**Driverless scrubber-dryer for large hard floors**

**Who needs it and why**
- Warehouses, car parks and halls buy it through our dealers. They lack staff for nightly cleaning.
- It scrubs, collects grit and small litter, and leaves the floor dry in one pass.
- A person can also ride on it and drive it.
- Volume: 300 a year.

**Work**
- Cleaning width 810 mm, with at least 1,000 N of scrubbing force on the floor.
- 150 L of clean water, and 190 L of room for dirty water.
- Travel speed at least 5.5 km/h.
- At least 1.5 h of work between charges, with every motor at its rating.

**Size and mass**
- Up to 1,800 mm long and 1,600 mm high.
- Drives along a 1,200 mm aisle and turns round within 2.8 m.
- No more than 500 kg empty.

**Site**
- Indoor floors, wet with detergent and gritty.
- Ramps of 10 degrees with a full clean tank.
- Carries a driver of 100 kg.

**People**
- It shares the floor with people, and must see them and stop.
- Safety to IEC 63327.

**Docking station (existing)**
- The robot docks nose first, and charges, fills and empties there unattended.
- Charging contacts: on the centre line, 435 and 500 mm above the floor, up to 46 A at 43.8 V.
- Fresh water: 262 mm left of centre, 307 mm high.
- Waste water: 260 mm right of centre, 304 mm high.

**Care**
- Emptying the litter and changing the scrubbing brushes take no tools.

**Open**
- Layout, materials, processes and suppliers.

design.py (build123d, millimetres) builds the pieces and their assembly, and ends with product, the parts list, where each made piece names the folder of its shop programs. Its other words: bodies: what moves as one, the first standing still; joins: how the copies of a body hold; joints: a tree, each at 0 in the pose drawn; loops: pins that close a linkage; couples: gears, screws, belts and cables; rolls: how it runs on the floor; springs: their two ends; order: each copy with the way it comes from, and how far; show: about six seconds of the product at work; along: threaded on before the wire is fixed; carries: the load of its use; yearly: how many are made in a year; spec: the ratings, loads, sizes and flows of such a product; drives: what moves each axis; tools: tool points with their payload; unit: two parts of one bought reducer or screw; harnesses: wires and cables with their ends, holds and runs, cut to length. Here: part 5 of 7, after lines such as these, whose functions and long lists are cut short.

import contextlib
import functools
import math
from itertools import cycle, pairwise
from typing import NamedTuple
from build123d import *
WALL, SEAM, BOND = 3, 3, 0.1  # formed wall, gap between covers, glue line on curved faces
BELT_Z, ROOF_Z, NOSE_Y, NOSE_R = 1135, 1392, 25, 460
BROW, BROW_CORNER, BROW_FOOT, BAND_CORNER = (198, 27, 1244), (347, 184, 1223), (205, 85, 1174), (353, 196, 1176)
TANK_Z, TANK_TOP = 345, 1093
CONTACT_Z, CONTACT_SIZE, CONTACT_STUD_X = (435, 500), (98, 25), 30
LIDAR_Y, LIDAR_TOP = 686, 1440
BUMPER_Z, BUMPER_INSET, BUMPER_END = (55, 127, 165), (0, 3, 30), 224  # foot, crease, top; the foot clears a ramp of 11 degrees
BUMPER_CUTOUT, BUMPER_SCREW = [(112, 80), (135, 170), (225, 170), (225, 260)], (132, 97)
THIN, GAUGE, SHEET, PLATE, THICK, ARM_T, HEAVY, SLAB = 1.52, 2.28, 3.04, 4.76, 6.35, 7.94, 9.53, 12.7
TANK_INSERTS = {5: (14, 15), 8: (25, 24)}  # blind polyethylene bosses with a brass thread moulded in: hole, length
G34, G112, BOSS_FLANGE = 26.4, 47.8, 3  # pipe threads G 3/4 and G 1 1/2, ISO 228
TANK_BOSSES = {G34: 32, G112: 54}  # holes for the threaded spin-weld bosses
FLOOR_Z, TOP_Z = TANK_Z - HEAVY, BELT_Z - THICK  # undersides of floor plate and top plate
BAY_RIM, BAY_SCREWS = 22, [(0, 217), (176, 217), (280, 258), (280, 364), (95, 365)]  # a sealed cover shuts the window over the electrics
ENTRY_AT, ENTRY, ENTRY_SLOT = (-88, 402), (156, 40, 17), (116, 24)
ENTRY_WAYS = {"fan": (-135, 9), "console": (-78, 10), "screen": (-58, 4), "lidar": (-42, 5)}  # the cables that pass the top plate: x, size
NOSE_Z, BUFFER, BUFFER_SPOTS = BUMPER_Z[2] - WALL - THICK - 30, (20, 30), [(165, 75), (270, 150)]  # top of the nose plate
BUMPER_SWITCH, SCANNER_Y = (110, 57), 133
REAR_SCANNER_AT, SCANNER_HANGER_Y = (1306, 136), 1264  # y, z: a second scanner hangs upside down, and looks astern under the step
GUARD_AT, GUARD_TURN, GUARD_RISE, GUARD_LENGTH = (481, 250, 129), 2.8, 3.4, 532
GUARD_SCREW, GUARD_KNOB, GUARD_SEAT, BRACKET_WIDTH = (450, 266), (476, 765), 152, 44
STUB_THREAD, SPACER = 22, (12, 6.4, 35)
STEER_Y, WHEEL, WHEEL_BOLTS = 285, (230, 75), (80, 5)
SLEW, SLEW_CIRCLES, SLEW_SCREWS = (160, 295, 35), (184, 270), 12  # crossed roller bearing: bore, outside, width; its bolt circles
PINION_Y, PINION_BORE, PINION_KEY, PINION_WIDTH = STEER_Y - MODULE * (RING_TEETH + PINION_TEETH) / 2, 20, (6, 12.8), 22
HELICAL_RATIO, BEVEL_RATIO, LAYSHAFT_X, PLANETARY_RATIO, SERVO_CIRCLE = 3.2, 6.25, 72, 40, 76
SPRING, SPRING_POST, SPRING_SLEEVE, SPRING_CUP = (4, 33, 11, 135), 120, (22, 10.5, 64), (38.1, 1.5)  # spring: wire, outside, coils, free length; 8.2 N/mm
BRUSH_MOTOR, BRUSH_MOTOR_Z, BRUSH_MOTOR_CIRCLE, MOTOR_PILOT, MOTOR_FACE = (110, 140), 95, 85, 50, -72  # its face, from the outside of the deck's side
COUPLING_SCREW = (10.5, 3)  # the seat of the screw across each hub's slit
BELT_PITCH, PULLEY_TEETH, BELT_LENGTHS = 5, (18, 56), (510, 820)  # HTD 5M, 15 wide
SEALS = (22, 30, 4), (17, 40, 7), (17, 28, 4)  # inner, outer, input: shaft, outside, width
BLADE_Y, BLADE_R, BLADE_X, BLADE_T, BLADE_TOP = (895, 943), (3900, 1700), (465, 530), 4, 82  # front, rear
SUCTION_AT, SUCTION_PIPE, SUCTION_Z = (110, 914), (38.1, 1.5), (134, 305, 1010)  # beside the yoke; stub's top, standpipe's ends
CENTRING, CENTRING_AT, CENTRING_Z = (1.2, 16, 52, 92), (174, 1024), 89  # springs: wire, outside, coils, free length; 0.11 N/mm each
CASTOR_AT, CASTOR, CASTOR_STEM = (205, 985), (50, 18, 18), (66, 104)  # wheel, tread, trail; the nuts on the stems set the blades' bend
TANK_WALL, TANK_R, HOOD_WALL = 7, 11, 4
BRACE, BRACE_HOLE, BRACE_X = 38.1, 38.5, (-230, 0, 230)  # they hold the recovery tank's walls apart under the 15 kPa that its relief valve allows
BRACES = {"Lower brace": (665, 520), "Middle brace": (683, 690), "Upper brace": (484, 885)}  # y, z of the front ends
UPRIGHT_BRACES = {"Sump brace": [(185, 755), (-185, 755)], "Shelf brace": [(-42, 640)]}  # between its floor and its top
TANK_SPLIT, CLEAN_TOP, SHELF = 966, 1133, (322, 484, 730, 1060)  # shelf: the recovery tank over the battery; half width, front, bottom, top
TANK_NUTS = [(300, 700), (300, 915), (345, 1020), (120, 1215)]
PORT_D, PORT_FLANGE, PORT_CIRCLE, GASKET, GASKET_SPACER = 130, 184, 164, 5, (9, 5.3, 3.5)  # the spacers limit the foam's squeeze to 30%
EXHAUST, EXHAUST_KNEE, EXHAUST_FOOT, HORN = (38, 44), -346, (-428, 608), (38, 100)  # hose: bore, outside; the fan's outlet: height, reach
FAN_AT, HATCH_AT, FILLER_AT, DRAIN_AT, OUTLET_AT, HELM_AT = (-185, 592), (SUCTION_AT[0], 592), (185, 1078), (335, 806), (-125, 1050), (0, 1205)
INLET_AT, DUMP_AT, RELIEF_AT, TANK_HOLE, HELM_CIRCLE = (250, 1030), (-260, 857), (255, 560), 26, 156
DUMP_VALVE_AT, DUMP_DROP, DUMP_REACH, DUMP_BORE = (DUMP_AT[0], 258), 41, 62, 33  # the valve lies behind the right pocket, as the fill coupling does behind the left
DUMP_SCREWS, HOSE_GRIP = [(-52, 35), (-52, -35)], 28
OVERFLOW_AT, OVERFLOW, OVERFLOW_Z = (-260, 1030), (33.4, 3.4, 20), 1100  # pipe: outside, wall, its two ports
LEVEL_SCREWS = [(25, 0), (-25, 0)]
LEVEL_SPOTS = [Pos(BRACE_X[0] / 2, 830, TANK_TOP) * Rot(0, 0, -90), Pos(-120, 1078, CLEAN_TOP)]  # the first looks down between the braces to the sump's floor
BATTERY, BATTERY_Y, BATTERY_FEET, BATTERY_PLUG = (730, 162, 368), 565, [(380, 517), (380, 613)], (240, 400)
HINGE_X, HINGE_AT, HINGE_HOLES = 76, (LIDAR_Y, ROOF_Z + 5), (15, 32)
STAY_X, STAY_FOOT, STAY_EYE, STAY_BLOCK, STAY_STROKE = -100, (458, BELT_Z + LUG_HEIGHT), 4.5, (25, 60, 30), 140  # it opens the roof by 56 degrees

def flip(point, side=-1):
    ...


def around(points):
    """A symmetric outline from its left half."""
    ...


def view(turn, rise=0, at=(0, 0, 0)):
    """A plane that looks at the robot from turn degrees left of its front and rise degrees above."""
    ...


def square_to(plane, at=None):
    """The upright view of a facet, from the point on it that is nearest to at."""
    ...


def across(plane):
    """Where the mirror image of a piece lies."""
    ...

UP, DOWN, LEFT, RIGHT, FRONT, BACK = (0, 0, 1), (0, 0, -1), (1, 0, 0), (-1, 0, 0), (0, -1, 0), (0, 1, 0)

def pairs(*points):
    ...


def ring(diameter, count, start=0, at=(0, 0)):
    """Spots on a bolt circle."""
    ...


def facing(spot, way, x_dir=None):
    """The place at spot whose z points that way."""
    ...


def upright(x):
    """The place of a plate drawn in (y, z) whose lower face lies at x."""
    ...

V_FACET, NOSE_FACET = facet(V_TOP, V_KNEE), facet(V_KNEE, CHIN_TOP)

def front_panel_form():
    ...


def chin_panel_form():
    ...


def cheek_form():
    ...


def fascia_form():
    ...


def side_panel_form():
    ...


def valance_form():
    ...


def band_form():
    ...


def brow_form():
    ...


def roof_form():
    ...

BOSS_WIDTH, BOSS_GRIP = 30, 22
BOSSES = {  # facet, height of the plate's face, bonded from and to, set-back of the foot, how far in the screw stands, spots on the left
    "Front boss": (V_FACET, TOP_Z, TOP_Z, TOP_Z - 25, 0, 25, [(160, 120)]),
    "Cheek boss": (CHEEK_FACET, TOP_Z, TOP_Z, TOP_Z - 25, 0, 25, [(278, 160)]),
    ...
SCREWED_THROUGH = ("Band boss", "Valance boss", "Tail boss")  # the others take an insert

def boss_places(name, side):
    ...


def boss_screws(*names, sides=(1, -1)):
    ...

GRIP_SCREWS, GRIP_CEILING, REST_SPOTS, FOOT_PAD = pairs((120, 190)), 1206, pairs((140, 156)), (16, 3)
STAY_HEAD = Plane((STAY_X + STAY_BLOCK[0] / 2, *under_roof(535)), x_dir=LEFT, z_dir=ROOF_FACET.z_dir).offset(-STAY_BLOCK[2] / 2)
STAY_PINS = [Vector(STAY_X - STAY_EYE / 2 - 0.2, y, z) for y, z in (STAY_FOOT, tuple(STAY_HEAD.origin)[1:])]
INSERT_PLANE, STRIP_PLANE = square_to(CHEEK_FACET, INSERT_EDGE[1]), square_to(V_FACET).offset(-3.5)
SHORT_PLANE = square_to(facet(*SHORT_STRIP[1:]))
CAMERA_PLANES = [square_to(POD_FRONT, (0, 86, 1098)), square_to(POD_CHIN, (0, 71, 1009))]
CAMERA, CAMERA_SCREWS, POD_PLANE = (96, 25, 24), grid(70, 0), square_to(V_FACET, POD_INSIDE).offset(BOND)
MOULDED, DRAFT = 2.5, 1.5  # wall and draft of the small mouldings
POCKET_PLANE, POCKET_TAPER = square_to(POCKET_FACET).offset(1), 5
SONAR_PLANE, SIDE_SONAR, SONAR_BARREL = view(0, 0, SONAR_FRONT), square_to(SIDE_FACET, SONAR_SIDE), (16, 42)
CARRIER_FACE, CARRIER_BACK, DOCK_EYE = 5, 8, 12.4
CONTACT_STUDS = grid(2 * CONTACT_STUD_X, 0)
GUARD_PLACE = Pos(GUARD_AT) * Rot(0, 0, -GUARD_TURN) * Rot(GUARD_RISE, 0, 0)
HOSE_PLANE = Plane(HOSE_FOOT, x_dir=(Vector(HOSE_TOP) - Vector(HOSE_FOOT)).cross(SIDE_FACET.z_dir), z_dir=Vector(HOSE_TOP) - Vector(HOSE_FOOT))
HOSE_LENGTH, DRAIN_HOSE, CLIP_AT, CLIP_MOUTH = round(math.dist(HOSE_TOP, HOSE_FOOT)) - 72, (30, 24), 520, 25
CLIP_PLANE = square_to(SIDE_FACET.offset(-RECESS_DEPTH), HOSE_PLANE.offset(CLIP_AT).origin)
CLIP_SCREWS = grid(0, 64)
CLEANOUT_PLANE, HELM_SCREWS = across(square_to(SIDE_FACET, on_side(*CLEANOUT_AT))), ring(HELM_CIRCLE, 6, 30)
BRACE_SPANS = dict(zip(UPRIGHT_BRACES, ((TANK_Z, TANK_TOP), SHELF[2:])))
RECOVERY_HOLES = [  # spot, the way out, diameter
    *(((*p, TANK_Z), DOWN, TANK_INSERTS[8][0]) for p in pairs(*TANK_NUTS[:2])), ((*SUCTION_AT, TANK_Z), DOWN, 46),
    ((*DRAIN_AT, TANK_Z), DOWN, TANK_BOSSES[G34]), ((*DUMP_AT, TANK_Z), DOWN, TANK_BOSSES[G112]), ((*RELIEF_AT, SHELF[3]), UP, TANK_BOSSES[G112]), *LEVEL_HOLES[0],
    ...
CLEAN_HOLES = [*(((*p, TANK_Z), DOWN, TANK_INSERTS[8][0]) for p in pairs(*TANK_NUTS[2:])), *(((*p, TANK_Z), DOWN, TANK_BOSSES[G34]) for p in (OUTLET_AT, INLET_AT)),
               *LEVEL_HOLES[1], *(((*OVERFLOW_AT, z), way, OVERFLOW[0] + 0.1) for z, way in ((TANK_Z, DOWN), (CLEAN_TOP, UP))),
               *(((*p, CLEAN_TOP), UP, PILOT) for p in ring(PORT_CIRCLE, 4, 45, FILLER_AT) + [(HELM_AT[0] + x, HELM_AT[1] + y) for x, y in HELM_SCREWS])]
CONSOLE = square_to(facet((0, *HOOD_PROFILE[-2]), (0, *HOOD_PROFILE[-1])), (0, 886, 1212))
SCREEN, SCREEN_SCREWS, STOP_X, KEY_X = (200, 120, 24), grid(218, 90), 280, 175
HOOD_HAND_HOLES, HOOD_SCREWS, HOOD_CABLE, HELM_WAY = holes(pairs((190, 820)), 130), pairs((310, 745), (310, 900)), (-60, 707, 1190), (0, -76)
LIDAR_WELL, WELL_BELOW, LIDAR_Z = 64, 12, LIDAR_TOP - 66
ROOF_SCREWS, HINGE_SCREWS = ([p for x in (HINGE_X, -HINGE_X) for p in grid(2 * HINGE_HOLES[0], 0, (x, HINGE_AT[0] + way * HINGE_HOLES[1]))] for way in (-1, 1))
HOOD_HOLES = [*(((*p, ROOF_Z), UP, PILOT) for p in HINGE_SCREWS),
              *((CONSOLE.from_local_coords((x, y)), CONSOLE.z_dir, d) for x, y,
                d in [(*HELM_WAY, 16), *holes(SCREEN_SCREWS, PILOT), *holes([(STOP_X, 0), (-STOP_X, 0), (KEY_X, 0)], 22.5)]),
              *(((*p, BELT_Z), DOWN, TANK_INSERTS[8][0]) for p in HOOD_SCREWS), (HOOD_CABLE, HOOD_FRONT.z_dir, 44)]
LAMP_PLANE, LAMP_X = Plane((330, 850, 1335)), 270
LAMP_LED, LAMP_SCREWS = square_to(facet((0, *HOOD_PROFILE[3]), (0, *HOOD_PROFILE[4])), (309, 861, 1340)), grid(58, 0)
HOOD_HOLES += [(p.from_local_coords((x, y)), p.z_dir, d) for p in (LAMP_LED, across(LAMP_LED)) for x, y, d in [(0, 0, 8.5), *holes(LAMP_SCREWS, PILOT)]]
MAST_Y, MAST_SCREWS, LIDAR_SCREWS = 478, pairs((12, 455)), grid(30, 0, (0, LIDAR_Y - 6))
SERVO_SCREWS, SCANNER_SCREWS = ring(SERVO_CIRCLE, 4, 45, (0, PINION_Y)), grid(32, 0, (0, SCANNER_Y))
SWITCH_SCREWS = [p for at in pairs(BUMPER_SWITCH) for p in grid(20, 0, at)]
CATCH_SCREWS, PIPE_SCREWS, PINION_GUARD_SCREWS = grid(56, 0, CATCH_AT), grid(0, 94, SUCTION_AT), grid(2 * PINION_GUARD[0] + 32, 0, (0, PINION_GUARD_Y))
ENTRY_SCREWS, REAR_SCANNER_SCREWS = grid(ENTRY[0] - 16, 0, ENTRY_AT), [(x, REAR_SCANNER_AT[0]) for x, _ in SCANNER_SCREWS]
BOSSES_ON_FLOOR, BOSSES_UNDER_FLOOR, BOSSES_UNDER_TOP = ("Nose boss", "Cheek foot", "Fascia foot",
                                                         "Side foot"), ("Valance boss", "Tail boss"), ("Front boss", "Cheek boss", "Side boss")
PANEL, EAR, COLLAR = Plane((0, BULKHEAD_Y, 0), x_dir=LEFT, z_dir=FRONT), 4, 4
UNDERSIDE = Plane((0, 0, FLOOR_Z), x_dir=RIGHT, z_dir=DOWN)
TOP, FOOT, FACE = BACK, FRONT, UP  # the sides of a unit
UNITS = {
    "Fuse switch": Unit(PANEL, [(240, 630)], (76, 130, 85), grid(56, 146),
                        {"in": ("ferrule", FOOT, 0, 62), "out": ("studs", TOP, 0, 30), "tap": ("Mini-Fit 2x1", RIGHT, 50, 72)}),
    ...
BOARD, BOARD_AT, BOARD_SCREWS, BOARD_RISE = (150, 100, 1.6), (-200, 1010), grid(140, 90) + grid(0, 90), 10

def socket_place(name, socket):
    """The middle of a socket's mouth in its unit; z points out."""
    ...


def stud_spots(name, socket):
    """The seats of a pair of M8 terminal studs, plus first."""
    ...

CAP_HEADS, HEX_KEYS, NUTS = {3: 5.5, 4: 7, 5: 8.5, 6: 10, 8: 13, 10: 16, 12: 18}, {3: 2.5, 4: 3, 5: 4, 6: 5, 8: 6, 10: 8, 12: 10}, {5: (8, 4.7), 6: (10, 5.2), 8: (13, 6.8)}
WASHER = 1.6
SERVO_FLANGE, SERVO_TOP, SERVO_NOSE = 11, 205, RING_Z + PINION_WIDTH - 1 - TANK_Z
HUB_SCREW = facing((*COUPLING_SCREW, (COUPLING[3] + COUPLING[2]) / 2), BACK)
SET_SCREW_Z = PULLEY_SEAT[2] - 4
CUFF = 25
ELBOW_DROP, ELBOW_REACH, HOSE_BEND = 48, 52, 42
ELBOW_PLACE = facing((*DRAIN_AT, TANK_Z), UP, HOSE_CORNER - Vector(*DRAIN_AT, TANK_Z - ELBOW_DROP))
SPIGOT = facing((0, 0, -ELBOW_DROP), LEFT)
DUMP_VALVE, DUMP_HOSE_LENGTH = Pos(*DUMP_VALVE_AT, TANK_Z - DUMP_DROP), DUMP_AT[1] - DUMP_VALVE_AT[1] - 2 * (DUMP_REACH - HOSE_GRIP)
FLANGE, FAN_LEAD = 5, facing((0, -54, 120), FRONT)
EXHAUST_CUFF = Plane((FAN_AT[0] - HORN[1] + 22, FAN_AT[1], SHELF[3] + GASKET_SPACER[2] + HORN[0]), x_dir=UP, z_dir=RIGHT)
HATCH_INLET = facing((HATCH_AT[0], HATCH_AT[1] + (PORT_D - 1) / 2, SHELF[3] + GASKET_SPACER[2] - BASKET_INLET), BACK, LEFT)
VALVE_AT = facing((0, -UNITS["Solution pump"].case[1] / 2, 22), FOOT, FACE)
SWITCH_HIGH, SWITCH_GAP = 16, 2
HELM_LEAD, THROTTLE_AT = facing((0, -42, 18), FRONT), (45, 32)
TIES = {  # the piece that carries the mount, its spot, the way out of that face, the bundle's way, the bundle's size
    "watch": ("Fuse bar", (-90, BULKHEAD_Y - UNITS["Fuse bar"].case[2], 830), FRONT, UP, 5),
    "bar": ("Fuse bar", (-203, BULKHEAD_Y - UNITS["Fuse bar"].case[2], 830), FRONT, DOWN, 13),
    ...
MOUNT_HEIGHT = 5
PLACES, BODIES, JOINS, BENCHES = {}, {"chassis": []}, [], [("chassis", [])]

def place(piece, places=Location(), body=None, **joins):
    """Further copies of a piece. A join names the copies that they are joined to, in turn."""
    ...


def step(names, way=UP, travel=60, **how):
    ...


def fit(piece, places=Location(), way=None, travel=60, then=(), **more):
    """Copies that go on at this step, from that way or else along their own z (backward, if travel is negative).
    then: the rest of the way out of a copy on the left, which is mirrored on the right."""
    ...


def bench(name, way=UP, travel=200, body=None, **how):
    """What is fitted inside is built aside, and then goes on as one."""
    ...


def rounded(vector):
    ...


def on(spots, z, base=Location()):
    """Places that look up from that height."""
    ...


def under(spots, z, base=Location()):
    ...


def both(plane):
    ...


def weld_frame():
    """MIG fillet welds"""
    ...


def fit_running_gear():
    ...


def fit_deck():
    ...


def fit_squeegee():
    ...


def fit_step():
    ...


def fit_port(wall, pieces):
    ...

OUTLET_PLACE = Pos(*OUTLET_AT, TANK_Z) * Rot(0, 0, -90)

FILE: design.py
def fit_tanks():
    for name, nuts, bores, level in zip(("Recovery tank", "Clean tank"), (TANK_NUTS[:2], TANK_NUTS[2:]), (RECOVERY_HOLES, CLEAN_HOLES), LEVEL_SPOTS):
        with bench(name.lower(), path=[[0, 0, BOSS_FLANGE + 0.4], [0, 850, 0]]):
            tank = fit(name)
            fit_inserts(tank, bores)
            for piece, hole in zip(("Small tank boss", "Large tank boss"), TANK_BOSSES.values()):
                for spot in [facing(spot, -Vector(way)) for spot, way, d in bores if d == hole]:
                    fit(piece, spot, travel=-20, weld=tank)  # spin welds
            if bores is RECOVERY_HOLES:
                for brace, spot in BRACES.items():
                    fit(brace, [facing((x, *spot), BACK) for x in BRACE_X], travel=500, weld=tank)  # hot-gas welds, tight all round
                for brace, spots in UPRIGHT_BRACES.items():
                    fit(brace, on(spots, BRACE_SPANS[brace][0]), travel=760, weld=tank)
                fit("Relief valve", facing((*RELIEF_AT, SHELF[3]), DOWN), UP)
            else:
                fit("Overflow pipe", Pos(*OVERFLOW_AT, TANK_Z), travel=800, weld=tank)
            fit("Level sensor", level)
            fit("Button screw M5x12", on(LEVEL_SCREWS, FLANGE, level))
        fit("Cap screw M8x25", under(pairs(*nuts), FLOOR_Z), travel=30)
    fit("Battery", Pos(0, BATTERY_Y, TANK_Z), LEFT, 860)
    fit("Cap screw M10x20", on(pairs(*BATTERY_FEET), TANK_Z + 5))
    fit("Drain elbow", ELBOW_PLACE, DOWN, 20)
    fit("Outlet elbow", OUTLET_PLACE, DOWN, 20)
    elbow = fit("Dump elbow", Pos(*DUMP_AT, TANK_Z), DOWN, 20)
    with bench("dump line", path=[[0, -HOSE_GRIP - 2, 0], [0, 0, -60], [0, -90, 0], [-300, 0, 0]]):
        cuff = DUMP_VALVE * facing((0, DUMP_REACH - HOSE_GRIP, 0), BACK, DOWN)
        valve = fit("Drain valve", DUMP_VALVE)
        hose = fit("Dump hose", cuff, press=valve)  # pushed over the barbs
        JOINS.append([*hose, *elbow, "press"])
        for at in (HOSE_GRIP / 2, DUMP_HOSE_LENGTH - HOSE_GRIP / 2):
            fit(f"Hose band {EXHAUST[1]}", cuff * Pos(0, 0, at), travel=DUMP_HOSE_LENGTH, clamp=hose)
    fit("Cap screw M5x10", under(DUMP_SCREWS, DUMP_DROP - HEAVY - EAR, DUMP_VALVE))
    fit("Inlet elbow", Pos(*INLET_AT, TANK_Z) * Rot(0, 0, -90), DOWN, 20)
    fit_units(UNDERSIDE)
    fit("Grommet", Pos(*SUCTION_AT, TANK_Z), DOWN, snap=["Recovery tank-1"])
    with bench("riser", DOWN, 720):
        pipe = fit("Standpipe", Pos(*SUCTION_AT, SUCTION_Z[1]))
        fit("Standpipe flange", Pos(0, 0, FLOOR_Z - SHEET), DOWN, weld=pipe)
    fit("Cap screw M6x12", under(PIPE_SCREWS, FLOOR_Z - SHEET))
    fit(f"Hose band {EXHAUST[1]}", Pos(*SUCTION_AT, SUCTION_Z[2] - CUFF / 2) * Rot(0, 0, 135), travel=25,
        then=[(0, HATCH_AT[1] - SUCTION_AT[1], 0), (0, 0, 200)], clamp=["Inlet hose-1"])
    hose = step(place("Inlet hose", press=pipe), in_place="threaded")  # it is bent in through the hatch; its second band is tightened through the fan's port
    fit(f"Hose band {EXHAUST[1]}", HATCH_INLET * Pos(0, 0, HOSE_GRIP / 2), travel=-70, then=[(0, 0, 200)], clamp=hose)
    hatch = fit_port(Pos(*HATCH_AT, SHELF[3]), ["Hatch ring"])
    fit("Hose tail", HATCH_INLET, travel=-60, then=[(0, 0, 120)], press=hose)
    fit("Debris basket", hatch, travel=170)
    fit("Hatch lid", hatch)
    fit_port(Pos(*FAN_AT, SHELF[3]), ("Suction fan", "Float cage", "Float ball"))
    with bench("exhaust", RIGHT, 150):
        hose = fit("Exhaust hose")
        fit(f"Hose band {EXHAUST[1]}", EXHAUST_CUFF.offset(11).location, travel=-30, clamp=hose)
    fit_port(CLEANOUT_PLANE.location, ("Clean-out ring", "Clean-out lid"))
    fit_port(Pos(*FILLER_AT, CLEAN_TOP), ("Filler ring", "Filler lid"))
    clip = fit("Hose clip", CLIP_PLANE.location)
    fit("Button screw M5x12", on(CLIP_SCREWS, 5, CLIP_PLANE.location))
    with bench("drain", ELBOW_PLACE.x_axis.direction, 150):
        hose = step(place("Drain hose", HOSE_PLANE.location, snap=clip) + place("Drain cap", HOSE_PLANE.offset(HOSE_LENGTH).location))
        fit(f"Hose band {DRAIN_HOSE[0]}", ELBOW_PLACE * SPIGOT * Pos(0, 0, ELBOW_REACH - 14), travel=-30, clamp=hose)
    helm = Pos(*HELM_AT, CLEAN_TOP)
    step(place("Helm base", helm) + place("Hand wheel", helm, "hand wheel") + place("Throttle lever", helm * Pos(0, *THROTTLE_AT), "throttle"))
    fit("Button screw M5x12", on(HELM_SCREWS, FLANGE, helm), travel=14, then=[(45, 0, 0), (0, 250, 0)])


def fit_inserts(moulding, bores):
    """Spin-welded flush into the wall: each is sealed by its weld and its closed end."""
    for size, (hole, _) in TANK_INSERTS.items():
        fit(f"Tank insert M{size}", [facing(spot, way) for spot, way, d in bores if d == hole], travel=25, weld=moulding)


CONTROLS = [CONSOLE.location * Pos(x, 0) for x in (-STOP_X, STOP_X, KEY_X)]


def fit_hood():
    with bench("rear hood"):
        fit_inserts(fit("Hood"), HOOD_HOLES)
        fit("Stop button", CONTROLS[:2])
        fit("Key switch", CONTROLS[2])
        for spot in CONTROLS:  # through the hand holes
            free = (spot * Pos(0, 0, -HOOD_WALL - 45)).position
            fit("Panel nut", under([(0, 0)], -HOOD_WALL, spot), travel=45,
                then=[(HOOD_HAND_HOLES[0][0] - abs(free.X), HOOD_HAND_HOLES[0][1] - round(free.Y), 0), (0, 0, -120)])
        for side, spot, led in zip(("Left", "Right"), both(LAMP_PLANE), both(LAMP_LED)):
            fit("Tail LED strip", led)
            fit(side + " tail lamp", spot, led.z_axis.direction + Vector(math.copysign(1, led.position.X), 0, 0))
            fit("Button screw M5x12", on(LAMP_SCREWS, 4, led))
    fit("Cap screw M8x20", under(HOOD_SCREWS, TOP_Z))


def unit_places(name):
    return on(UNITS[name].spots, 0, UNITS[name].plane.location)


BOARD_PLACE, SCANNER, ROOF_LIDAR = PANEL.location * Pos(*BOARD_AT, BOARD_RISE), Pos(0, SCANNER_Y, NOSE_Z + SPACER[2]), Pos(0, LIDAR_Y, LIDAR_Z)


MOUNTS = {}


def fit_mounts(*pieces):
    for name, (piece, spot, out, along, _) in TIES.items():
        if piece in pieces:
            number = min(range(len(PLACES[piece])), key=lambda k: (PLACES[piece][k].position - spot).length) + 1
            MOUNTS[name] = fit("Tie mount", facing(spot, out, along), travel=40, glue=[f"{piece}-{number}"])[0]


def fit_units(plane):
    for name, unit in ((name, unit) for name, unit in UNITS.items() if unit.plane is plane):
        step(place(name, unit_places(name)) + (place("Solution valve", unit_places(name)[0] * VALVE_AT) if name == "Solution pump" else []), unit.plane.z_dir)
        fit("Cap screw M5x10", [p for base in unit_places(name) for p in on(unit.screws, EAR, base)], travel=unit.case[2] + 20)


def fit_electrics():
    fit_units(PANEL)
    fit_mounts("Fuse bar", "Bulkhead", "Post", "Top plate", "Scanner hanger")
    fit("Board standoff", on(BOARD_SCREWS, -BOARD_RISE, BOARD_PLACE))
    fit("Controller board", BOARD_PLACE)
    fit("Cap screw M3x8", on(BOARD_SCREWS, BOARD[2], BOARD_PLACE))
    fit("Spacer", on(SCANNER_SCREWS, NOSE_Z), FRONT, 150)
    fit("Floor lidar", SCANNER, FRONT, 150)
    fit("Cap screw M5x50", under(SCANNER_SCREWS, NOSE_Z - HEAVY))
    fit("Bumper switch", on(pairs(BUMPER_SWITCH), NOSE_Z), travel=20)
    fit("Cap screw M5x25", on(SWITCH_SCREWS, NOSE_Z + SWITCH_HIGH), travel=30)
    fit("Floor lidar", under([(0, REAR_SCANNER_AT[0])], REAR_SCANNER_AT[1]))
    fit("Button screw M5x12", on(REAR_SCANNER_SCREWS, REAR_SCANNER_AT[1] + THICK), travel=30)
    fit("Cable entry", Pos(0, 0, BELT_Z))
    fit("Cap screw M5x25", on(ENTRY_SCREWS, BELT_Z + ENTRY[2]))
    with bench("lidar on its mast"):
        fit("Lidar mast")
        fit("Roof lidar", ROOF_LIDAR)
        fit("Button screw M5x16", under(LIDAR_SCREWS, LIDAR_Z - ARM_T))
    fit("Washer M6", on(MAST_SCREWS, BELT_Z + ARM_T))
    fit("Cap screw M6x16", on(MAST_SCREWS, BELT_Z + ARM_T + WASHER))


def fit_guards():
    # The bumper gives by BUMPER_TRAVEL on its rubber buffers and trips its switches after 4, from ahead or aside. The other 20 stop the robot from
    # the 0.1 m/s at which it creeps while the scanner's field is muted; the safety relay holds it to that. It is listed with the chassis
    with bench("bumper", path=[[0, 0, 2], [0, -300, 0]]):
        shell = fit("Bumper shell")
        fit("Bumper carrier", Pos(0, 0, NOSE_Z + BUFFER[1]), DOWN, 130, glue=shell)  # polyurethane adhesive
        fit("Lidar rim", Pos(0, 0, BUMPER_Z[2]))
        fit("Button screw M5x12", on(pairs(BUMPER_SCREW), BUMPER_Z[2] + GAUGE))
        fit("Rubber buffer", on(pairs(*BUFFER_SPOTS), NOSE_Z), DOWN, 130)
        fit("Cap screw M6x6", under(pairs(BUMPER_SWITCH), NOSE_Z + BUFFER[1]), travel=130)
    fit("Cap screw M6x16", under(pairs(*BUFFER_SPOTS), NOSE_Z - HEAVY))
    fit("Shoulder screw 10x10", under(pairs(GUARD_SCREW), NOSE_Z - HEAVY))
    forks = flat_pair(Plane(Pos(*GUARD_SCREW, NOSE_Z - HEAVY - 10) * Rot(0, 0, -GUARD_TURN)), HEAVY)
    for side, name, spot, fork in zip((1, -1), ("Left", "Right"), both(Plane(GUARD_PLACE)), forks):
        turn = Rot(0, 0, 90 - side * (90 + GUARD_TURN))
        with bench(name.lower() + " side guard", path=[[0.7 * side, 14, 0], [100 * side, 0, 0]]):  # with its knob out, it comes off by hand
            guard = fit(name + " guard", spot)
            fit("Front guard tab", fork, (-side, 0, 0), weld=guard)
            fit("Rear guard tab", Pos(*flip(GUARD_KNOB, side), GUARD_SEAT) * turn, (-side, 0, 0), weld=guard)
            fit("Gap strip", spot * upright(-GAUGE - BLADE_T if side > 0 else GAUGE), (-side, 0, 0), glue=guard)
    for side, name, seat in zip((1, -1), ("left", "right"), on(pairs(GUARD_KNOB), GUARD_SEAT + THICK)):
        with bench(name + " guard knob", path=[[0, 0, 45], [80 * side, 0, 0]]):
            fit("Spacer", seat)
            fit("Star knob M6x50", seat * Pos(0, 0, SPACER[2]))


def bond_bosses(cover, names, sides):
    """Solvent cement; heat-set inserts"""
    for name in names:
        for side in sides:
            for spot in boss_places(name, side):
                boss = fit(name, spot, spot.y_axis.direction, glue=cover)
                if name not in SCREWED_THROUGH:
                    fit("Boss insert", (on if name in BOSSES_UNDER_TOP else under)([(0, BOSSES[name][5])], 0, spot), travel=15, press=boss)


def flat_pair(plane, thickness):
    """A flat piece on the left, and the same one turned over on the right."""
    return [plane.location, across(plane).location * Pos(0, 0, thickness) * Rot(0, 180, 0)]


def led_plane(plane, a, b):
    """Behind a lens, between two of its points."""
    a, b = (square_to(plane, p).origin for p in (a, b))
    return Plane((a + b) / 2, x_dir=a - b, z_dir=-plane.z_dir)


LONG_LED, SHORT_LED = led_plane(STRIP_PLANE, (184, 102, 1021), (90, 34, 586)), led_plane(SHORT_PLANE.offset(-6), (81, 25, 495), (138, 32, 419))
CONTACTS = [view(0, 0, (0, NOSE_Y, z)).location for z in CONTACT_Z]
LUG_SEAT = -CARRIER_BACK - WASHER - NUTS[6][1]
CAMERAS = [plane.offset(-WALL - CAMERA[2]).location for plane in CAMERA_PLANES]


def fit_front_panel():
    with bench("front cover", FRONT):
        panel = fit("Front panel", front_panel_form()[1].location)
        bond_bosses(panel, ("Front boss", "Nose boss"), (1, -1))
        chin = fit("Chin panel", chin_panel_form()[1].location, glue=["Nose boss-1"])
        JOINS.append([*chin, "Nose boss-2", "glue"])
        fit("Chin gusset", way=BACK, glue=chin)
        with bench("pod with cameras", V_FACET.z_dir, 80):
            pod = fit("Camera pod", POD_PLANE.location, glue=panel)
            for name, spot in zip(("upper camera", "lower camera"), CAMERAS):
                with bench(name, BACK, 120):
                    fit("Camera cup", spot * Pos(0, 0, CAMERA[2]), glue=pod)
                    fit("Stereo camera", spot)
                    fit("Cap screw M3x8", under(CAMERA_SCREWS, -MOULDED, spot))
        long = fit("Long light strip", flat_pair(STRIP_PLANE, 5), V_FACET.z_dir, glue=panel)
        short = [n for side, spot in zip(("Left", "Right"), both(SHORT_PLANE)) for n in fit(side + " short strip", spot, V_FACET.z_dir, glue=panel)]
        fit("Long LED strip", both(LONG_LED), glue=long)
        fit("Short LED strip", both(SHORT_LED), glue=short)
        fit_mounts("Front panel")
        carriers = fit("Contact carrier", CONTACTS, glue=panel)
        for name, spot in zip(("Lower contact", "Upper contact"), CONTACTS):
            with bench(name.lower(), FRONT, 40):
                contact = fit(name, spot * Pos(0, 0, CARRIER_FACE))
                fit("Contact stud", on(CONTACT_STUDS, CARRIER_FACE, spot), BACK, weld=contact)  # stud welding
            fit("Washer M6", under(CONTACT_STUDS, -CARRIER_BACK, spot))
            fit("Nut M6", under(CONTACT_STUDS, -CARRIER_BACK - WASHER, spot))
            fit("Lock nut M6", under(CONTACT_STUDS[:1], LUG_SEAT - 2, spot))  # the cable's lug lies between the two nuts
        fit("Dock sensor", CONTACTS[1] * Pos(0, 0, CARRIER_FACE + SHEET), glue=carriers[1:])


def fit_side_covers(k, side, name):
    with bench(name.lower() + " front cheek", flip(tuple(view(25).z_dir), side)):
        cheek = fit(name + " cheek", both(cheek_form()[1])[k])
        bond_bosses(cheek, ("Cheek boss", "Cheek foot"), [side])
        fit("Corner insert", flat_pair(INSERT_PLANE, 1.5)[k], FRONT, glue=cheek)
        bezel = fit(name + " sonar bezel", both(SONAR_PLANE)[k], glue=cheek)
        fit("Sonar", both(SONAR_PLANE)[k], glue=bezel)
    with bench(name.lower() + " corner", FRONT):
        fascia = fit(name + " fascia", both(fascia_form()[1])[k])
        fit(name + " pocket bezel", both(POCKET_PLANE)[k], glue=fascia)
        bond_bosses(fascia, ["Fascia foot"], [side])
    with bench(name.lower() + " flank", (side, 0, 0)):
        panel = fit(name + " side panel", both(side_panel_form()[1])[k])
        bond_bosses(panel, ("Side boss", "Side foot"), [side])
        holder = fit("Side sonar holder", both(SIDE_SONAR.offset(-WALL))[k], travel=-30, glue=panel)
        fit("Sonar", both(SIDE_SONAR)[k], glue=holder)
    for piece, form, bosses in (("valance", valance_form, BOSSES_UNDER_FLOOR), ("band", band_form, ["Band boss"])):
        with bench(f"{name.lower()} {piece} with bosses", (side, 0, 0)):
            bond_bosses(fit(f"{name} {piece}", both(form()[1])[k]), bosses, [side])


HINGES = [Pos(x, *HINGE_AT) for x in (HINGE_X, -HINGE_X)]


def fit_roof():
    with bench("roof lid", body="roof"):
        roof = fit("Roof", roof_form()[1].location)
        batten = fit("Brow batten", Pos(0, *BROW[1:]), DOWN, glue=roof)
        fit("Brow", brow_form()[1].location, DOWN, glue=batten)
        fit("Stay block", STAY_HEAD.location, DOWN, glue=roof)
        rests = fit("Roof rest", on(REST_SPOTS, 0), DOWN, 120, glue=roof)
        fit("Foot pad", on(REST_SPOTS, GRIP_CEILING + FOOT_PAD[1]), DOWN, glue=rests)
        for hinge in HINGES:
            step(place("Moving hinge leaf", hinge) + place("Fixed hinge leaf", hinge, "chassis"))
        fit("Button screw M5x16", on(ROOF_SCREWS, ROOF_Z + 3))
        fit("Washer M5", under(ROOF_SCREWS, ROOF_Z - WALL))
        fit("Lock nut M5", under(ROOF_SCREWS, ROOF_Z - WALL - 1))
        foot, head = STAY_PINS
        step(place("Stay tube", facing(foot, head - foot, LEFT), "stay tube") + place("Stay rod", facing(head, foot - head, LEFT), "stay rod"), DOWN)
        seat = (STAY_X + STAY_BLOCK[0] - 30, head.Y, head.Z)
        fit("Shoulder screw 10x30", facing(seat, LEFT), travel=45, then=[(0, 0, -200)])
        fit("Lock nut M8", facing(seat, RIGHT), travel=15, then=[(0, 0, -200)])
    fit("Button screw M5x12", on(HINGE_SCREWS, ROOF_Z + 3))
    for piece, way, travel in (("Shoulder screw 10x10", RIGHT, 28), ("Lock nut M8", LEFT, 15)):  # they go in with the roof raised
        fit(piece, facing((STAY_X + PLATE, *STAY_FOOT), way), travel=travel, then=[(0, 0, 83), (0, 233.5, 0), (400, 0, 0)])


def close_bay():
    for name, unit in UNITS.items():
        for key, (kind, way, *_) in unit.sockets.items():
            if kind == "studs":
                fit("Terminal boot", [PLACES[name][0] * facing(spot, FACE, way) for spot in stud_spots(name, key)], travel=30, press=[name + "-1"])
    fit("Bay gasket", Pos(0, 0, BELT_Z))
    fit("Gasket spacer", on(around(BAY_SCREWS), BELT_Z))
    fit("Bay cover", Pos(0, 0, BELT_Z + GASKET_SPACER[2]))
    fit("Button screw M5x12", on(around(BAY_SCREWS), BELT_Z + GASKET_SPACER[2] + SHEET))


def fit_covers():
    fit("Touch screen", CONSOLE.location)
    fit("Button screw M5x12", on(SCREEN_SCREWS, 3, CONSOLE.location))
    fit_front_panel()
    for k, (side, name) in enumerate(((1, "Left"), (-1, "Right"))):
        fit_side_covers(k, side, name)
    fit("Cap screw M6x16", on(boss_screws(*BOSSES_UNDER_TOP), BELT_Z))
    fit("Cap screw M6x20", under(boss_screws(*BOSSES_ON_FLOOR), FLOOR_Z), travel=135)
    for seats, path in ((under(boss_screws("Valance boss"), FLOOR_Z - BOSS_GRIP), {"travel": 143, "then": [(200, 0, 0)]}),
                        (under(boss_screws("Tail boss"), FLOOR_Z - BOSS_GRIP), {"travel": 32, "then": [(-35, 0, 0), (0, 0, -25)]}),
                        (on(boss_screws("Band boss"), BELT_Z + BOSS_GRIP), {})):
        fit("Washer M6", seats, **path)
        fit("Cap screw M6x30", [seat * Pos(0, 0, WASHER) for seat in seats], **path)
    fit("Grip pocket")
    fit("Cap screw M5x8", on(GRIP_SCREWS, BELT_Z + THIN))
    fit_roof()


with bench("frame"):
    weld_frame()
for stage in (fit_running_gear, fit_hood, fit_tanks, fit_deck, fit_squeegee, fit_step, fit_electrics, close_bay, fit_covers, fit_guards):
    stage()


# ---- What each piece is
PIECES = {}
STEEL, STAINLESS, ALUMINIUM, ACETAL = "mild steel S235", "stainless steel 304", "aluminium 5052-H32", "acetal (POM)"
THREAD_PITCH = {3: 0.5, 4: 0.7, 5: 0.8, 6: 1, 8: 1.25, 10: 1.5, 12: 1.75, 22: 1.5, G34: 1.814, G112: 2.309, 122: 4}
STANDARDS = {"Cap screw": "ISO4762", "Button screw": "ISO7380", "Countersunk screw": "ISO10642", "Set screw": "ISO4026",
             "Nut": "ISO4032", "Thin nut": "ISO4035", "Lock nut": "ISO7040", "Washer": "ISO7089"}


def made(material, finish, *names):
    for name in names:
        for each in [side + name for side in ("Left", "Right")] if name.startswith(" ") else [name]:
            PIECES[each] = {"folder": each.lower().replace(" ", "_"), "material": material, "finish": finish}


def bought(sold_as, *parts):
    """Each part of what is sold as one: name, material, finish, grams and threads."""
    for name, material, finish, grams, *threads in parts:
        PIECES[name] = {"bought": sold_as, "material": material, "finish": finish, "grams": grams, **({"threads": threads} if threads else {})}


def thread(d, start, end, base=Location(), male=False):
    return {"male": male, "d": d, "pitch": THREAD_PITCH[d], "from": rounded((base * Pos(0, 0, start)).position), "to": rounded((base * Pos(0, 0, end)).position)}

def tapped(d, spots, start, end):
    return [thread(d, start, end, Pos(*p)) for p in spots]


made(STEEL, "black paint", "Floor plate", "Rail", "Front hanger", "Nose plate", "Wheel hanger", "Stub axle", "Squeegee hanger", "Step hanger", "Guard bracket", "Post",
     "Bulkhead", "Scanner hanger", "Top plate", "Rim strip", "Bumper carrier", "Step tread", "Step rib", "Lift arm", "Yoke plate", "Yoke ear", "Slotted lug",
     "Pinion guard", "Front guard tab", "Rear guard tab")
made(STEEL, "#6e7073 paint", " guard")
made(STAINLESS, "#2e3032 paint", "Actuator lug", "Deck hood", "Deck arch", "Deck side", "Deck lug", "Belt hood", "Spring pad", "Crosshead", "Spray bar", "Spray nipple",
     "Squeegee top", "Suction stub", "Front blade wall", "Rear blade wall", "Motor plate", "Knob pad", "Deck doubler", "Spring cup", "Cup lid")
made(STAINLESS, "#6e7073 paint", " deck stop")
made(STAINLESS, "stainless steel", "Hopper wall", "Hopper floor", "Hopper roof", "Hopper handle", "Deck spring", "Standpipe", "Standpipe flange", "Swing plate",
     "Front blade strap", "Rear blade strap", "Hopper lip")
made("stainless steel 303", "stainless steel", "Drive spindle", "Idler spindle", "Input spindle", "Bearing spacer")
made("steel C45", "zinc steel", "Ring gear", "Pinion")
made(STEEL, "zinc steel", "Slewing seat")
made("aluminium 6061-T6", "aluminium", "Bearing housing", "Input housing", "Motor collar")
made(ALUMINIUM, "black paint", "Grip pocket", "Lidar mast", "Bay cover", "Lidar rim")
made("brass C260", "#6a6c6e nickel", "Lower contact", "Upper contact")
made("rubber NR", "#e8625e rubber", "Front blade", "Rear blade")
made("rubber NR", "black rubber", "Deck skirt", "Gap strip")
made("foam", "black rubber", "Port gasket", "Bay gasket")  # closed-cell EPDM
made(ACETAL, "#8a8c8f plastic", "Tip roller", "Glide pad", "Track roller")
made("HDPE", "#6e7073 plastic", "Recovery tank", "Clean tank", "Hood", *BRACES, *UPRIGHT_BRACES, "Overflow pipe")
made("ABS", "#4a4c4f paint", "Front panel", "Corner insert", "Camera pod")
made("ABS", "#6e7073 paint", "Chin panel", " fascia", " side panel", " valance", "Brow", "Bumper shell", " sonar bezel")
made("ABS", "#a9abad paint", " cheek")
made("ABS", "#8a8c8f paint", "Roof")
made("ABS", "#08080a paint", " band")
made("ABS", "black plastic", " pocket bezel", "Side sonar holder", "Camera cup", "Contact carrier", "Brow batten", "Chin gusset", "Roof rest", "Stay block", *BOSSES)
made("PA12", "black plastic", "Hose clip")
made("acrylic", "#35dcf5 plastic", "Long light strip")
made("resin", "#35dcf5 plastic", " short strip", " tail lamp")
made("FR4", "green", "Controller board")

PIECES.update({name: {"bought": f"{STANDARDS[kind]} {size}"} for name in PLACES for kind, _, size in [name.rpartition(" ")] if kind in STANDARDS})
PIECES.update({"Boss insert": {"bought": "INSERT M6x10"}, "Foot pad": {"bought": "FOOT 16x3"}})
bought("stainless ball bearing 6203-2RS, 17 x 40 x 12, dynamic 8 kN", ("Bearing outer ring", "stainless steel 440C", "stainless steel", 46),
       ("Bearing inner ring", "stainless steel 440C", "stainless steel", 19))
for name, sizes, grams in zip(("Inner seal", "Outer seal", "Input seal"), SEALS, (2, 11, 3)):
    bought("radial shaft seal {} x {} x {}, NBR".format(*sizes), (name, "rubber NBR", "black rubber", grams))
bought("stainless dowel pin 8 m6 x 20, ISO 2338", ("Dowel", "stainless steel", "stainless steel", 8))
bought("knurled thumb screw M6 x 16, DIN 464, stainless", ("Thumb screw", "stainless steel", "stainless steel", 29, thread(6, 0, -16, male=True)))
bought("shoulder screw 16 x 20, M12, ISO 7379, stainless A2-70", ("Shoulder screw 16x20", STAINLESS, "stainless steel", 83, thread(12, -2.8, -18, male=True)))
bought("flanged plain bush 16 x 20 x 10, flange 28, bronze", ("Step bush", "phosphor bronze", "bronze", 16))
bought("disc spring 31.5 x 16.3 x 1.75, free height 2.45, DIN 2093 A, stainless", ("Disc spring", "stainless spring steel 301", "stainless steel", 7.8))
for length, grams in ((10, 20), (16, 24), (30, 33), (SPRING_POST, 89)):
    bought(f"shoulder screw 10 x {length}, M8, ISO 7379, stainless A2-70",
           (f"Shoulder screw 10x{length}", STAINLESS, "stainless steel", grams, thread(8, -2.8, -13, male=True)))
for length, grams in ((12, 15), (16, 16), (50, 23)):
    bought(f"star knob 32, M6x{length} stud, DIN 6336", (f"Star knob M6x{length}", "zinc steel", "#55575a plastic", grams, thread(6, 0, -length, male=True)))
bought("flanged plain bush 10 x 12 x 9, flange 18, plastic", ("Bush", "acetal", "dark grey plastic", 0.6))
bought("parallel key DIN6885 A 6 x 6 x 18, steel C45", ("Pinion key", "steel C45", "steel", 4.7))
bought("parallel key DIN6885 A 5 x 5 x 20, steel C45", ("Pulley key", "steel C45", "steel", 3.7))
bought("stainless retaining ring for a 17 shaft, DIN 471", ("Shaft circlip", "spring steel", "blackened steel", 0.8))
bought("stainless retaining ring for a 40 bore, DIN 472", ("Bore circlip", "spring steel", "blackened steel", 4.7))
bought("large washer M10, ISO 7093", ("Axle washer", "steel", "zinc steel", 12))
bought("shaft end washer 6.6 x 28 x 2.5", ("Pinion washer", "steel", "zinc steel", 11))
bought("aluminium spacer 12 x 6.4 x 35", ("Spacer", "aluminium", "black paint", 7.6))
bought("stainless extension spring with full loops, wire {}, outside {}, {} coils, free length {}, 0.11 N/mm".format(*CENTRING),
       ("Centring spring", "stainless spring steel 301", "stainless steel", 22))
bought("nylon spacer sleeve {} x {} x {}".format(*SPRING_SLEEVE), ("Spring sleeve", "pa6", "white plastic", 21))
bought("stainless spacer 9 x 5.3 x 3.5", ("Gasket spacer", "stainless steel", "stainless steel", 1.2))
bought("hexagon standoff M3 x 10, male and female, brass", ("Board standoff", "brass", "brass", 2, thread(3, 0, -5, male=True), thread(3, 2, BOARD_RISE)))
bought("weld stud M6 x 30, brass, ISO 13918", ("Contact stud", "brass C260", "brass", 6, thread(6, -2, -30, male=True)))
for size, grams in ((5, 5), (8, 18)):
    bought(f"spin-weld boss, HDPE, blind, tapered, with a 90 degree head and a moulded-in brass insert M{size}",
           (f"Tank insert M{size}", "HDPE", "#6e7073 plastic", grams, thread(size, 0, 4 - TANK_INSERTS[size][1])))
for name, size, label, grams in (("Small tank boss", G34, "G 3/4", 5), ("Large tank boss", G112, "G 1 1/2", 8)):
    bought(f"spin-weld tank boss {label}, flush, HDPE", (name, "HDPE", "#6e7073 plastic", grams, thread(size, -BOSS_FLANGE, TANK_WALL)))
SMALL_STEM, LARGE_STEM = (thread(size, -BOSS_FLANGE, TANK_WALL, male=True) for size in TANK_BOSSES)
for size, grams in ((40, 2.5), (70, 4.5)):
    bought(f"snap-in cable bushing for a {size} hole, nylon", (f"Cable bushing {size}", "pa6", "black plastic", grams))
bought("panel nut M22 x 1.5", ("Panel nut", "pa6", "grey plastic", 3, thread(22, 0, 5)))
bought("rubber buffer mount 20 x 30 M6, stud 6 mm and tapped hole, 6 N/mm in shear",
       ("Rubber buffer", "rubber NR", "black rubber", 22, thread(6, 0, 7), thread(6, BUFFER[1], BUFFER[1] + 6, male=True)))
bought("pipe-to-tank grommet for 38 pipe, EPDM", ("Grommet", "rubber EPDM", "black rubber", 14))
for size, span, grams in ((DRAIN_HOSE[0], "20-32", 16), (EXHAUST[1], "32-50", 19)):
    bought(f"worm-drive hose clip {span}, stainless", (f"Hose band {size}", "stainless steel", "stainless steel", grams))
bought("telescopic lid stay with bushed eyes, stroke 140, self-locking when drawn out, 300 N", ("Stay tube", "stainless steel", "stainless steel", 95),
       ("Stay rod", "stainless steel", "stainless steel", 80))
bought("magnetic catch 72 x 37, 130 N, floating poles, slotted for M5", ("Step catch", "pa6", "black plastic", 85))
bought("flat hinge 48 x 80, stainless", ("Fixed hinge leaf", "stainless steel", "#6e7073 paint", 55), ("Moving hinge leaf", "stainless steel", "#6e7073 paint", 55))
bought("two-part epoxy chocking compound, 35 ml", ("Resin bed", "epoxy", "grey plastic", 55))
bought("bolted crossed roller bearing 160 x 295 x 35, static 173 kN", ("Slewing outer ring", "bearing steel", "steel", 6546),
       ("Slewing inner ring", "bearing steel", "steel", 4854, *tapped(10, ring(SLEW_CIRCLES[0], SLEW_SCREWS, 15), 0, SLEW[2])))
bought("upright wheel drive: brushless motor 36 V 1500 W, helical-bevel gearbox 20:1, spring brake with hand release, encoder with Hall tracks and a safe sin/cos track",
       ("Traction gearbox", "cast iron", "dark grey paint", 13500), ("Traction motor", "aluminium", "black paint", 8200), ("Traction brake", "steel", "zinc steel", 2600),
       ("Traction encoder", "aluminium", "black paint", 250), ("Traction rotor", "steel", "steel", 4300), ("Traction layshaft", "steel", "steel", 1400),
       ("Traction hub", "steel", "steel", 2300, *tapped(10, ring(*WHEEL_BOLTS), 8, 20)))
bought("polyurethane drive wheel 230 x 75, 5 bolts", ("Drive wheel rim", "cast iron", "dark grey paint", 3800),
       ("Drive wheel tyre", "polyurethane", "#202022 plastic", 1350))
bought("scrubber wheel 200 x 50 with wet-grip polyurethane tread, sealed ball bearings, bore 25, 850 kg", ("Rear wheel centre", "cast iron", "black paint", 2989),
       ("Rear wheel tread", "polyurethane", "#202022 plastic", 392), ("Rear wheel bearings", "bearing steel", "steel", 299))
bought("fixed castor 75 x 32, height 95, nylon wheel, 300 kg", ("Anti-tip fork", "steel", "black paint", 310), ("Anti-tip wheel", "pa6", "black plastic", 150))
bought("swivel castor 50 x 18 with M8 stem, stainless, 40 kg", ("Castor stem", "stainless steel", "stainless steel", 50, thread(8, *CASTOR_STEM, male=True)),
       ("Castor fork", "stainless steel", "stainless steel", 75), ("Castor wheel", "pa6", "dark grey plastic", 38))
bought(f"servo motor 36 V 200 W with absolute encoder and planetary gearbox {PLANETARY_RATIO}:1", ("Steering gearbox", "steel", "zinc steel", 1700),
       ("Steering motor", "aluminium", "black paint", 1100),
       ("Steering shaft", "steel", "steel", 220, thread(6, SERVO_NOSE - PINION_WIDTH + 0.3, SERVO_NOSE - PINION_WIDTH + 16.3)))
bought("linear actuator 24 V, 1500 N, stroke 125, 15 mm/s, self-locking, IP66, with bushed eyes, potentiometer and end switches",
       ("Actuator case", "aluminium", "aluminium", 980), ("Actuator rod", "stainless steel", "stainless steel", 250))
bought("brushless motor 36 V 850 W, 2000 rpm, with Hall sensors, IP65",
       ("Brush motor", "aluminium", "black paint", 3900, *tapped(6, ring(BRUSH_MOTOR_CIRCLE, 4, 45), 0, -14)), ("Brush rotor", "steel", "steel", 2000))
bought("plug-in jaw coupling, size 14, clamping hubs with bore 14, 12.5 N m",
       ("Coupling hub", "aluminium", "aluminium", 20, thread(4, -COUPLING_SCREW[1] - 0.5, -13, HUB_SCREW)), ("Coupling spider", "TPU", "red plastic", 5))
bought("belt tension roller 20 x 18 on an M8 stud, sealed, stainless", ("Tensioner stud", "stainless steel", "stainless steel", 30, thread(8, 0, -16, male=True)),
       ("Tensioner roller", "stainless steel", "stainless steel", 35))
bought("toothed pulley 18-5M-15, bore 15, keyway and one set screw", ("Motor pulley", "steel", "zinc steel", 80, thread(5, 7.5, 14, facing((0, 0, SET_SCREW_Z), BACK))))
bought("toothed pulley 56-5M-15, bore 15, keyway and one set screw", ("Roller pulley", "aluminium", "aluminium", 330,
                                                                      thread(5, 7.5, 20, facing((0, 0, SET_SCREW_Z), BACK))))
for name, length in zip(("Front belt", "Rear belt"), BELT_LENGTHS):
    bought(f"timing belt HTD 5M, 15 wide, endless, {length} long", (name, "rubber CR", "black rubber", round(0.06 * length)))
bought("roller scrub brush 150 x 810, nylon bristles on a polypropylene core with hexagon sockets", ("Roller brush", "pa6", "#d8d4c4 plastic", 3600))
bought("brushless bypass suction fan 36 V 550 W with controller and float shut-off", ("Suction fan", "aluminium", "aluminium", 2400),
       ("Float cage", "PP", "white plastic", 70),
       ("Float ball", "PP", "white plastic", 25))
for name, kind, grams in (("Hatch", "side inlet, lift-out basket and airtight", 150), ("Clean-out", "watertight", 90), ("Filler", "vented", 90)):
    bought(f"tank hatch 130 with {kind} screw lid", (name + " ring", "PP", "black plastic", grams, thread(PORT_D - 8, FLANGE, -14)),
           (name + " lid", "PP", "black plastic", 120, thread(PORT_D - 8, FLANGE, -8, male=True)))
bought(PIECES["Hatch ring"]["bought"], ("Debris basket", "PP", "white plastic", 50))
bought("flanged hose tail 38", ("Hose tail", "PP", "black plastic", 9))
bought("elbow hose, bore 36, 330 long", ("Inlet hose", "rubber EPDM", "black rubber", 160))
bought("vacuum relief valve G 1 1/2, opens at 15 kPa, with seal", ("Relief valve", "PP", "black plastic", 70, LARGE_STEM))
bought("stretch suction hose, bore 38, polyurethane on a wire helix, with cuffs", ("Suction hose", "TPU", "black rubber", 90))
bought("air hose, bore 38, 850 long", ("Exhaust hose", "rubber EPDM", "black rubber", 360))
bought("drain hose, bore 24, with squeeze cuff and cap", ("Drain hose", "rubber EPDM", "black rubber", 200), ("Drain cap", "PP", "#3a3c3f plastic", 70))
bought("swivel elbow G 3/4 with seal, for 24 hose", ("Drain elbow", "PP", "black plastic", 45, SMALL_STEM))
bought("swivel elbow G 3/4 with seal and screw-off strainer bowl, push-in for 8 hose", ("Outlet elbow", "PP", "black plastic", 45, SMALL_STEM))
bought("swivel elbow G 3/4 with seal, push-in for 12 hose", ("Inlet elbow", "PP", "black plastic", 45, SMALL_STEM))
bought("dock water coupling with check valve, push-in for 12 hose", ("Fill coupling", "acetal", "dark grey plastic", 240))
bought("swivel elbow G 1 1/2 with seal, for 38 hose", ("Dump elbow", "PP", "black plastic", 110, LARGE_STEM))
bought(f"waste water hose, bore 38, {DUMP_HOSE_LENGTH} long", ("Dump hose", "rubber EPDM", "black rubber", 240))
bought("motorised ball valve DN32, 24 V 5 W, CAN, IP67, with foot, tail for 38 hose and lip-sealed socket", ("Drain valve", "PP", "black plastic", 700))
bought("push-in elbow, 1/4 inch tube to 8 hose", ("Spray elbow", "acetal", "dark grey plastic", 8))
bought("ultrasonic level sensor 24 V 0.5 W, CAN, range 50 to 1000, beam 10 degrees, with flange seal", ("Level sensor", "PP", "black plastic", 55))
bought("diaphragm pump 24 V 40 W, 4 L/min, IP67, with solenoid valve", ("Solution pump", "PP", "black plastic", 900), ("Solution valve", "pa6", "blue plastic", 140))
bought("LiFePO4 battery 38.4 V 230 Ah with BMS protection, thermistors, CAN gauge, charge relay and a 63 A charge fuse, steel case",
       ("Battery", "steel", "#2c4a73 paint", 81000))
bought("fuse switch disconnector, 2 poles, 125 A, with 10 A control tap", ("Fuse switch", "pa6", "grey plastic", 900))
bought("DC contactor, 2 poles, 150 A, coil 24 V, with mirror contact and timed precharge", ("Contactor", "pa6", "black plastic", 850))
bought("fused distribution bar 48 V 150 A, ways of 63, 30, 30, 20 and 10 A", ("Fuse bar", "pa6", "black plastic", 1200))
bought("brushless servo drive 48 V 30 A, 60 A peak, CANopen", ("Motor drive", "aluminium", "black paint", 380))
bought("DC converter 36 V to 24 V, 320 W, remote on/off, outputs fused at 8 and 5 A", ("Converter", "aluminium", "aluminium", 750))
bought("configurable safety relay 24 V, two channels, with stop, mode, pedal, scanner, bumper and feedback inputs, sin/cos speed and direction monitor, "
       "safe outputs, 8 A contacts and CAN status",
       ("Safety relay", "pa6", "yellow plastic", 320))
bought("traction controller 36 V 150 A peak, with brake output, safe torque off, forward and reverse enable, CANopen",
       ("Traction controller", "aluminium", "black paint", 1300))
bought("fanless computer 24 V 40 W with 16 GB graphics module, inertial sensor and modem", ("Computer", "aluminium", "dark grey paint", 1700))
bought("3D lidar, 360 degrees, Ethernet with PoE, 7 W", ("Roof lidar", "aluminium", "chrome", 265, *tapped(5, [(x, y - LIDAR_Y) for x, y in LIDAR_SCREWS], 0, 9)))
bought("2D safety lidar, 270 degrees, 3 m, four field sets chosen by two input pairs, two OSSD outputs, 24 V or PoE, 4 W, IP67",
       ("Floor lidar", "aluminium", "#101012 plastic", 160, *tapped(5, [(x, 0) for x, _ in SCANNER_SCREWS], 0, 9)))
bought("stereo depth camera, USB-C, 3 W", ("Stereo camera", "aluminium", "#101012 plastic", 80, *tapped(3, CAMERA_SCREWS, 0, 6.5)))
bought("ultrasonic sensor 24 V 0.5 W, CAN, IP67", ("Sonar", "ABS", "#5c5e61 plastic", 35))
bought("infrared dock sensor M12, 24 V, NPN open collector", ("Dock sensor", "ABS", "#101012 plastic", 12))
bought("inductive safety switch, two wires, opens 4 mm off its target, IP67", ("Bumper switch", "zinc", "black paint", 70))
bought("touch screen 8 inch with speaker, USB-C, 6 W", ("Touch screen", "ABS", "black plastic", 620))
bought("emergency stop button 22 mm, 40 mm head, twist release, 2 NC, one-piece body", ("Stop button", "pa6", "red plastic", 40, thread(22, 0, -14, male=True)))
bought("panel key switch 22 mm, 3 positions (off, manual, automatic), maintained, 3 NO, one-piece body",
       ("Key switch", "zinc", "chrome", 55, thread(22, 0, -14, male=True)))
bought("helm 24 V, CAN: steering sensor with friction and hand wheel 260, self-centring throttle", ("Helm base", "aluminium", "black paint", 850),
       ("Hand wheel", "pa6", "black plastic", 650), ("Throttle lever", "aluminium", "dark grey paint", 95))
bought("flat foot switch, two contacts, IP67, 1500 N", ("Presence pedal", "aluminium", "black paint", 220))
for name, watts in (("Long LED strip", 4), ("Short LED strip", 1), ("Tail LED strip", 0.5)):
    bought(f"LED strip 24 V {watts} W, ice blue, self-adhesive", (name, "PC", "#35dcf5 plastic", 2 * watts))
bought("insulating boot for an M8 stud and lug", ("Terminal boot", "rubber EPDM", "black rubber", 6))
bought("split cable entry frame 156 x 40 with gasket and four slit grommets, IP65", ("Cable entry", "pa6", "black plastic", 110))
bought("self-adhesive cable tie mount 19 x 19", ("Tie mount", "pa6", "black plastic", 1))


# ---- Wiring
# 36 V, fused at 125 A: battery > fuse switch > contactor > fuse bar > traction controller (63 A way; motor, brake and encoder),
#     two brush drives (30 A; motors and Hall sensors), steering drive (10 A; servo and encoder) and fan (20 A). The contactor precharges them.
# 36 V, 10 A: the fuse switch's tap > converter, which the key switches: with the key off, the whole robot is off.
# 43.8 V, 46 A: dock contacts > the battery's charge relay, which the computer closes by CAN only on the dock. The battery reports its charge by CAN.
# 24 V, 5 A: converter > computer (lidars by PoE, cameras and screen by USB).
# 24 V, 8 A: converter > safety relay > controller board (lift actuators and their potentiometers; the drives by CAN).
#     The board fuses WET at 3 A (pump, valve) and AUX at 1.5 A (lights, dock sensor, sonars, level sensors, drain valve, hand wheel).
# The stop buttons open the safety relay: contactor and board drop out, and a second path takes the traction's torque off and closes the brake.
#     The relay reads the contactor's mirror contact, and stays open if that has stuck.
# The relay reads the key's two mode contacts and the pedal: in manual it enables the drive only while the pedal is stood on, in automatic only while it is free.
#     It reports mode, pedal and fields to the computer and the traction controller by CAN.
# It reads speed and direction from the encoder's safe track, and picks the front scanner's field by them: 2 m past the bumper at full speed, 0.6 m under 0.9 m/s,
#     only the flanks when astern, and none ahead under 0.1 m/s, for docking and along walls, where the bumper guards. No field is muted by the computer.
# The front scanner takes away the forward enable. Astern, held to 0.3 m/s, needs both scanners' fields clear; the rear one reaches 0.5 m past the step.
#     In automatic the bumper takes away both enables. If the wheel then turns that way, or too fast, the relay takes the torque off and the brake closes.
# The traction controller slows with the steering angle, to 1 m/s2 across; the deck lift eases its pressure when a brush drive passes 24 A.
# CAN runs at 125 kbit/s, and is terminated at the ends of its trunk, in the battery and the right brush drive.
HARNESSES, WIRED_AFTER = [], "@lidar on its mast"  # the ends on the covers are plugged in as these go on
SUPPLY, CAN_BUS = ("+36V red", "0V black"), ("AUX red", "GND black", "CANH yellow", "CANL green")


def end(copy, by, spot=Location(), **more):
    """A cable's end at that place in the copy's own frame."""
    piece, number = copy.rsplit("-", 1)
    mouth = PLACES[piece][int(number) - 1] * spot
    return {"on": copy, "by": by, "at": rounded(mouth.position), "out": rounded(mouth.z_axis.direction), "row": rounded(mouth.x_axis.direction), **more}


def plug(unit, name, number=1):
    by = UNITS[unit].sockets[name][0]
    return end(f"{unit}-{number}", by, socket_place(unit, name), **{"ferrule": {"pitch": 13}, "screw": {"pitch": 7.6}}.get(by, {"keyed": name}))


def board(ref):
    return {"board": "Controller board-1", "ref": ref, "keyed": ref}


def wires(a, b, nets, size, amps, first=(1, 1)):
    """Wires between pins in turn; each net is followed by its colour."""
    return [[net.split()[0], f"{a}.{first[0] + k}", f"{b}.{first[1] + k}", f"{size} {net.split()[1]}", amps] for k, net in enumerate(nets)]


def cable(kind, d, *cores, a="a", b="b"):
    """Cores are (net, colour, amps), pin to pin; a ready-made cable has none."""
    return {"kind": kind, "d": d, "from": a, "to": b, **({"cores": [[net, str(k + 1), str(k + 1), colour, amps] for k,
                                                                    (net, colour, amps) in enumerate(cores)]} if cores else {})}


def harness(name, ends, runs, *strands, cover=None, forks=None):
    ends = ends if isinstance(ends, dict) else dict(zip("ab", ends))
    stops = [stop for run in runs for stop in (run["via"] if isinstance(run, dict) else run) if isinstance(stop, str)]
    holds = {stop: {"tie": MOUNTS[stop], "at": rounded(Vector(TIES[stop][1]) + Vector(TIES[stop][2]) * (MOUNT_HEIGHT + TIES[stop][4] / 2)),
                    "along": rounded(TIES[stop][3])} for stop in stops if stop in TIES}
    holds.update({stop: {"by": "Cable entry-1", "at": [ENTRY_WAYS[stop][0], ENTRY_AT[1], BELT_Z + ENTRY[2] / 2], "along": list(UP)}
                  for stop in stops if stop in ENTRY_WAYS})
    HARNESSES.append({"name": name, "after": WIRED_AFTER, "ends": ends, "holds": {**holds, **(forks or {})},
                      "runs": [{"via": run, "cover": cover} if cover else run for run in runs],
                      "wires": [s for s in strands if isinstance(s, list)], "cables": [s for s in strands if isinstance(s, dict)]})


def link(name, source, load, length, size, amps):
    """Two short leads whose lugs are laid over studs from the front."""
    for k, net in enumerate(SUPPLY):
        lugs_on = [end(f"{unit}-1", "ring M8", facing(stud_spots(unit, studs)[k], UNITS[unit].sockets[studs][1], FACE)) for unit, studs in (source, load)]
        harness(f"{name} {net.split()[1]}", lugs_on, [["a", length, "b"]], *wires("a", "b", [net], size, amps))
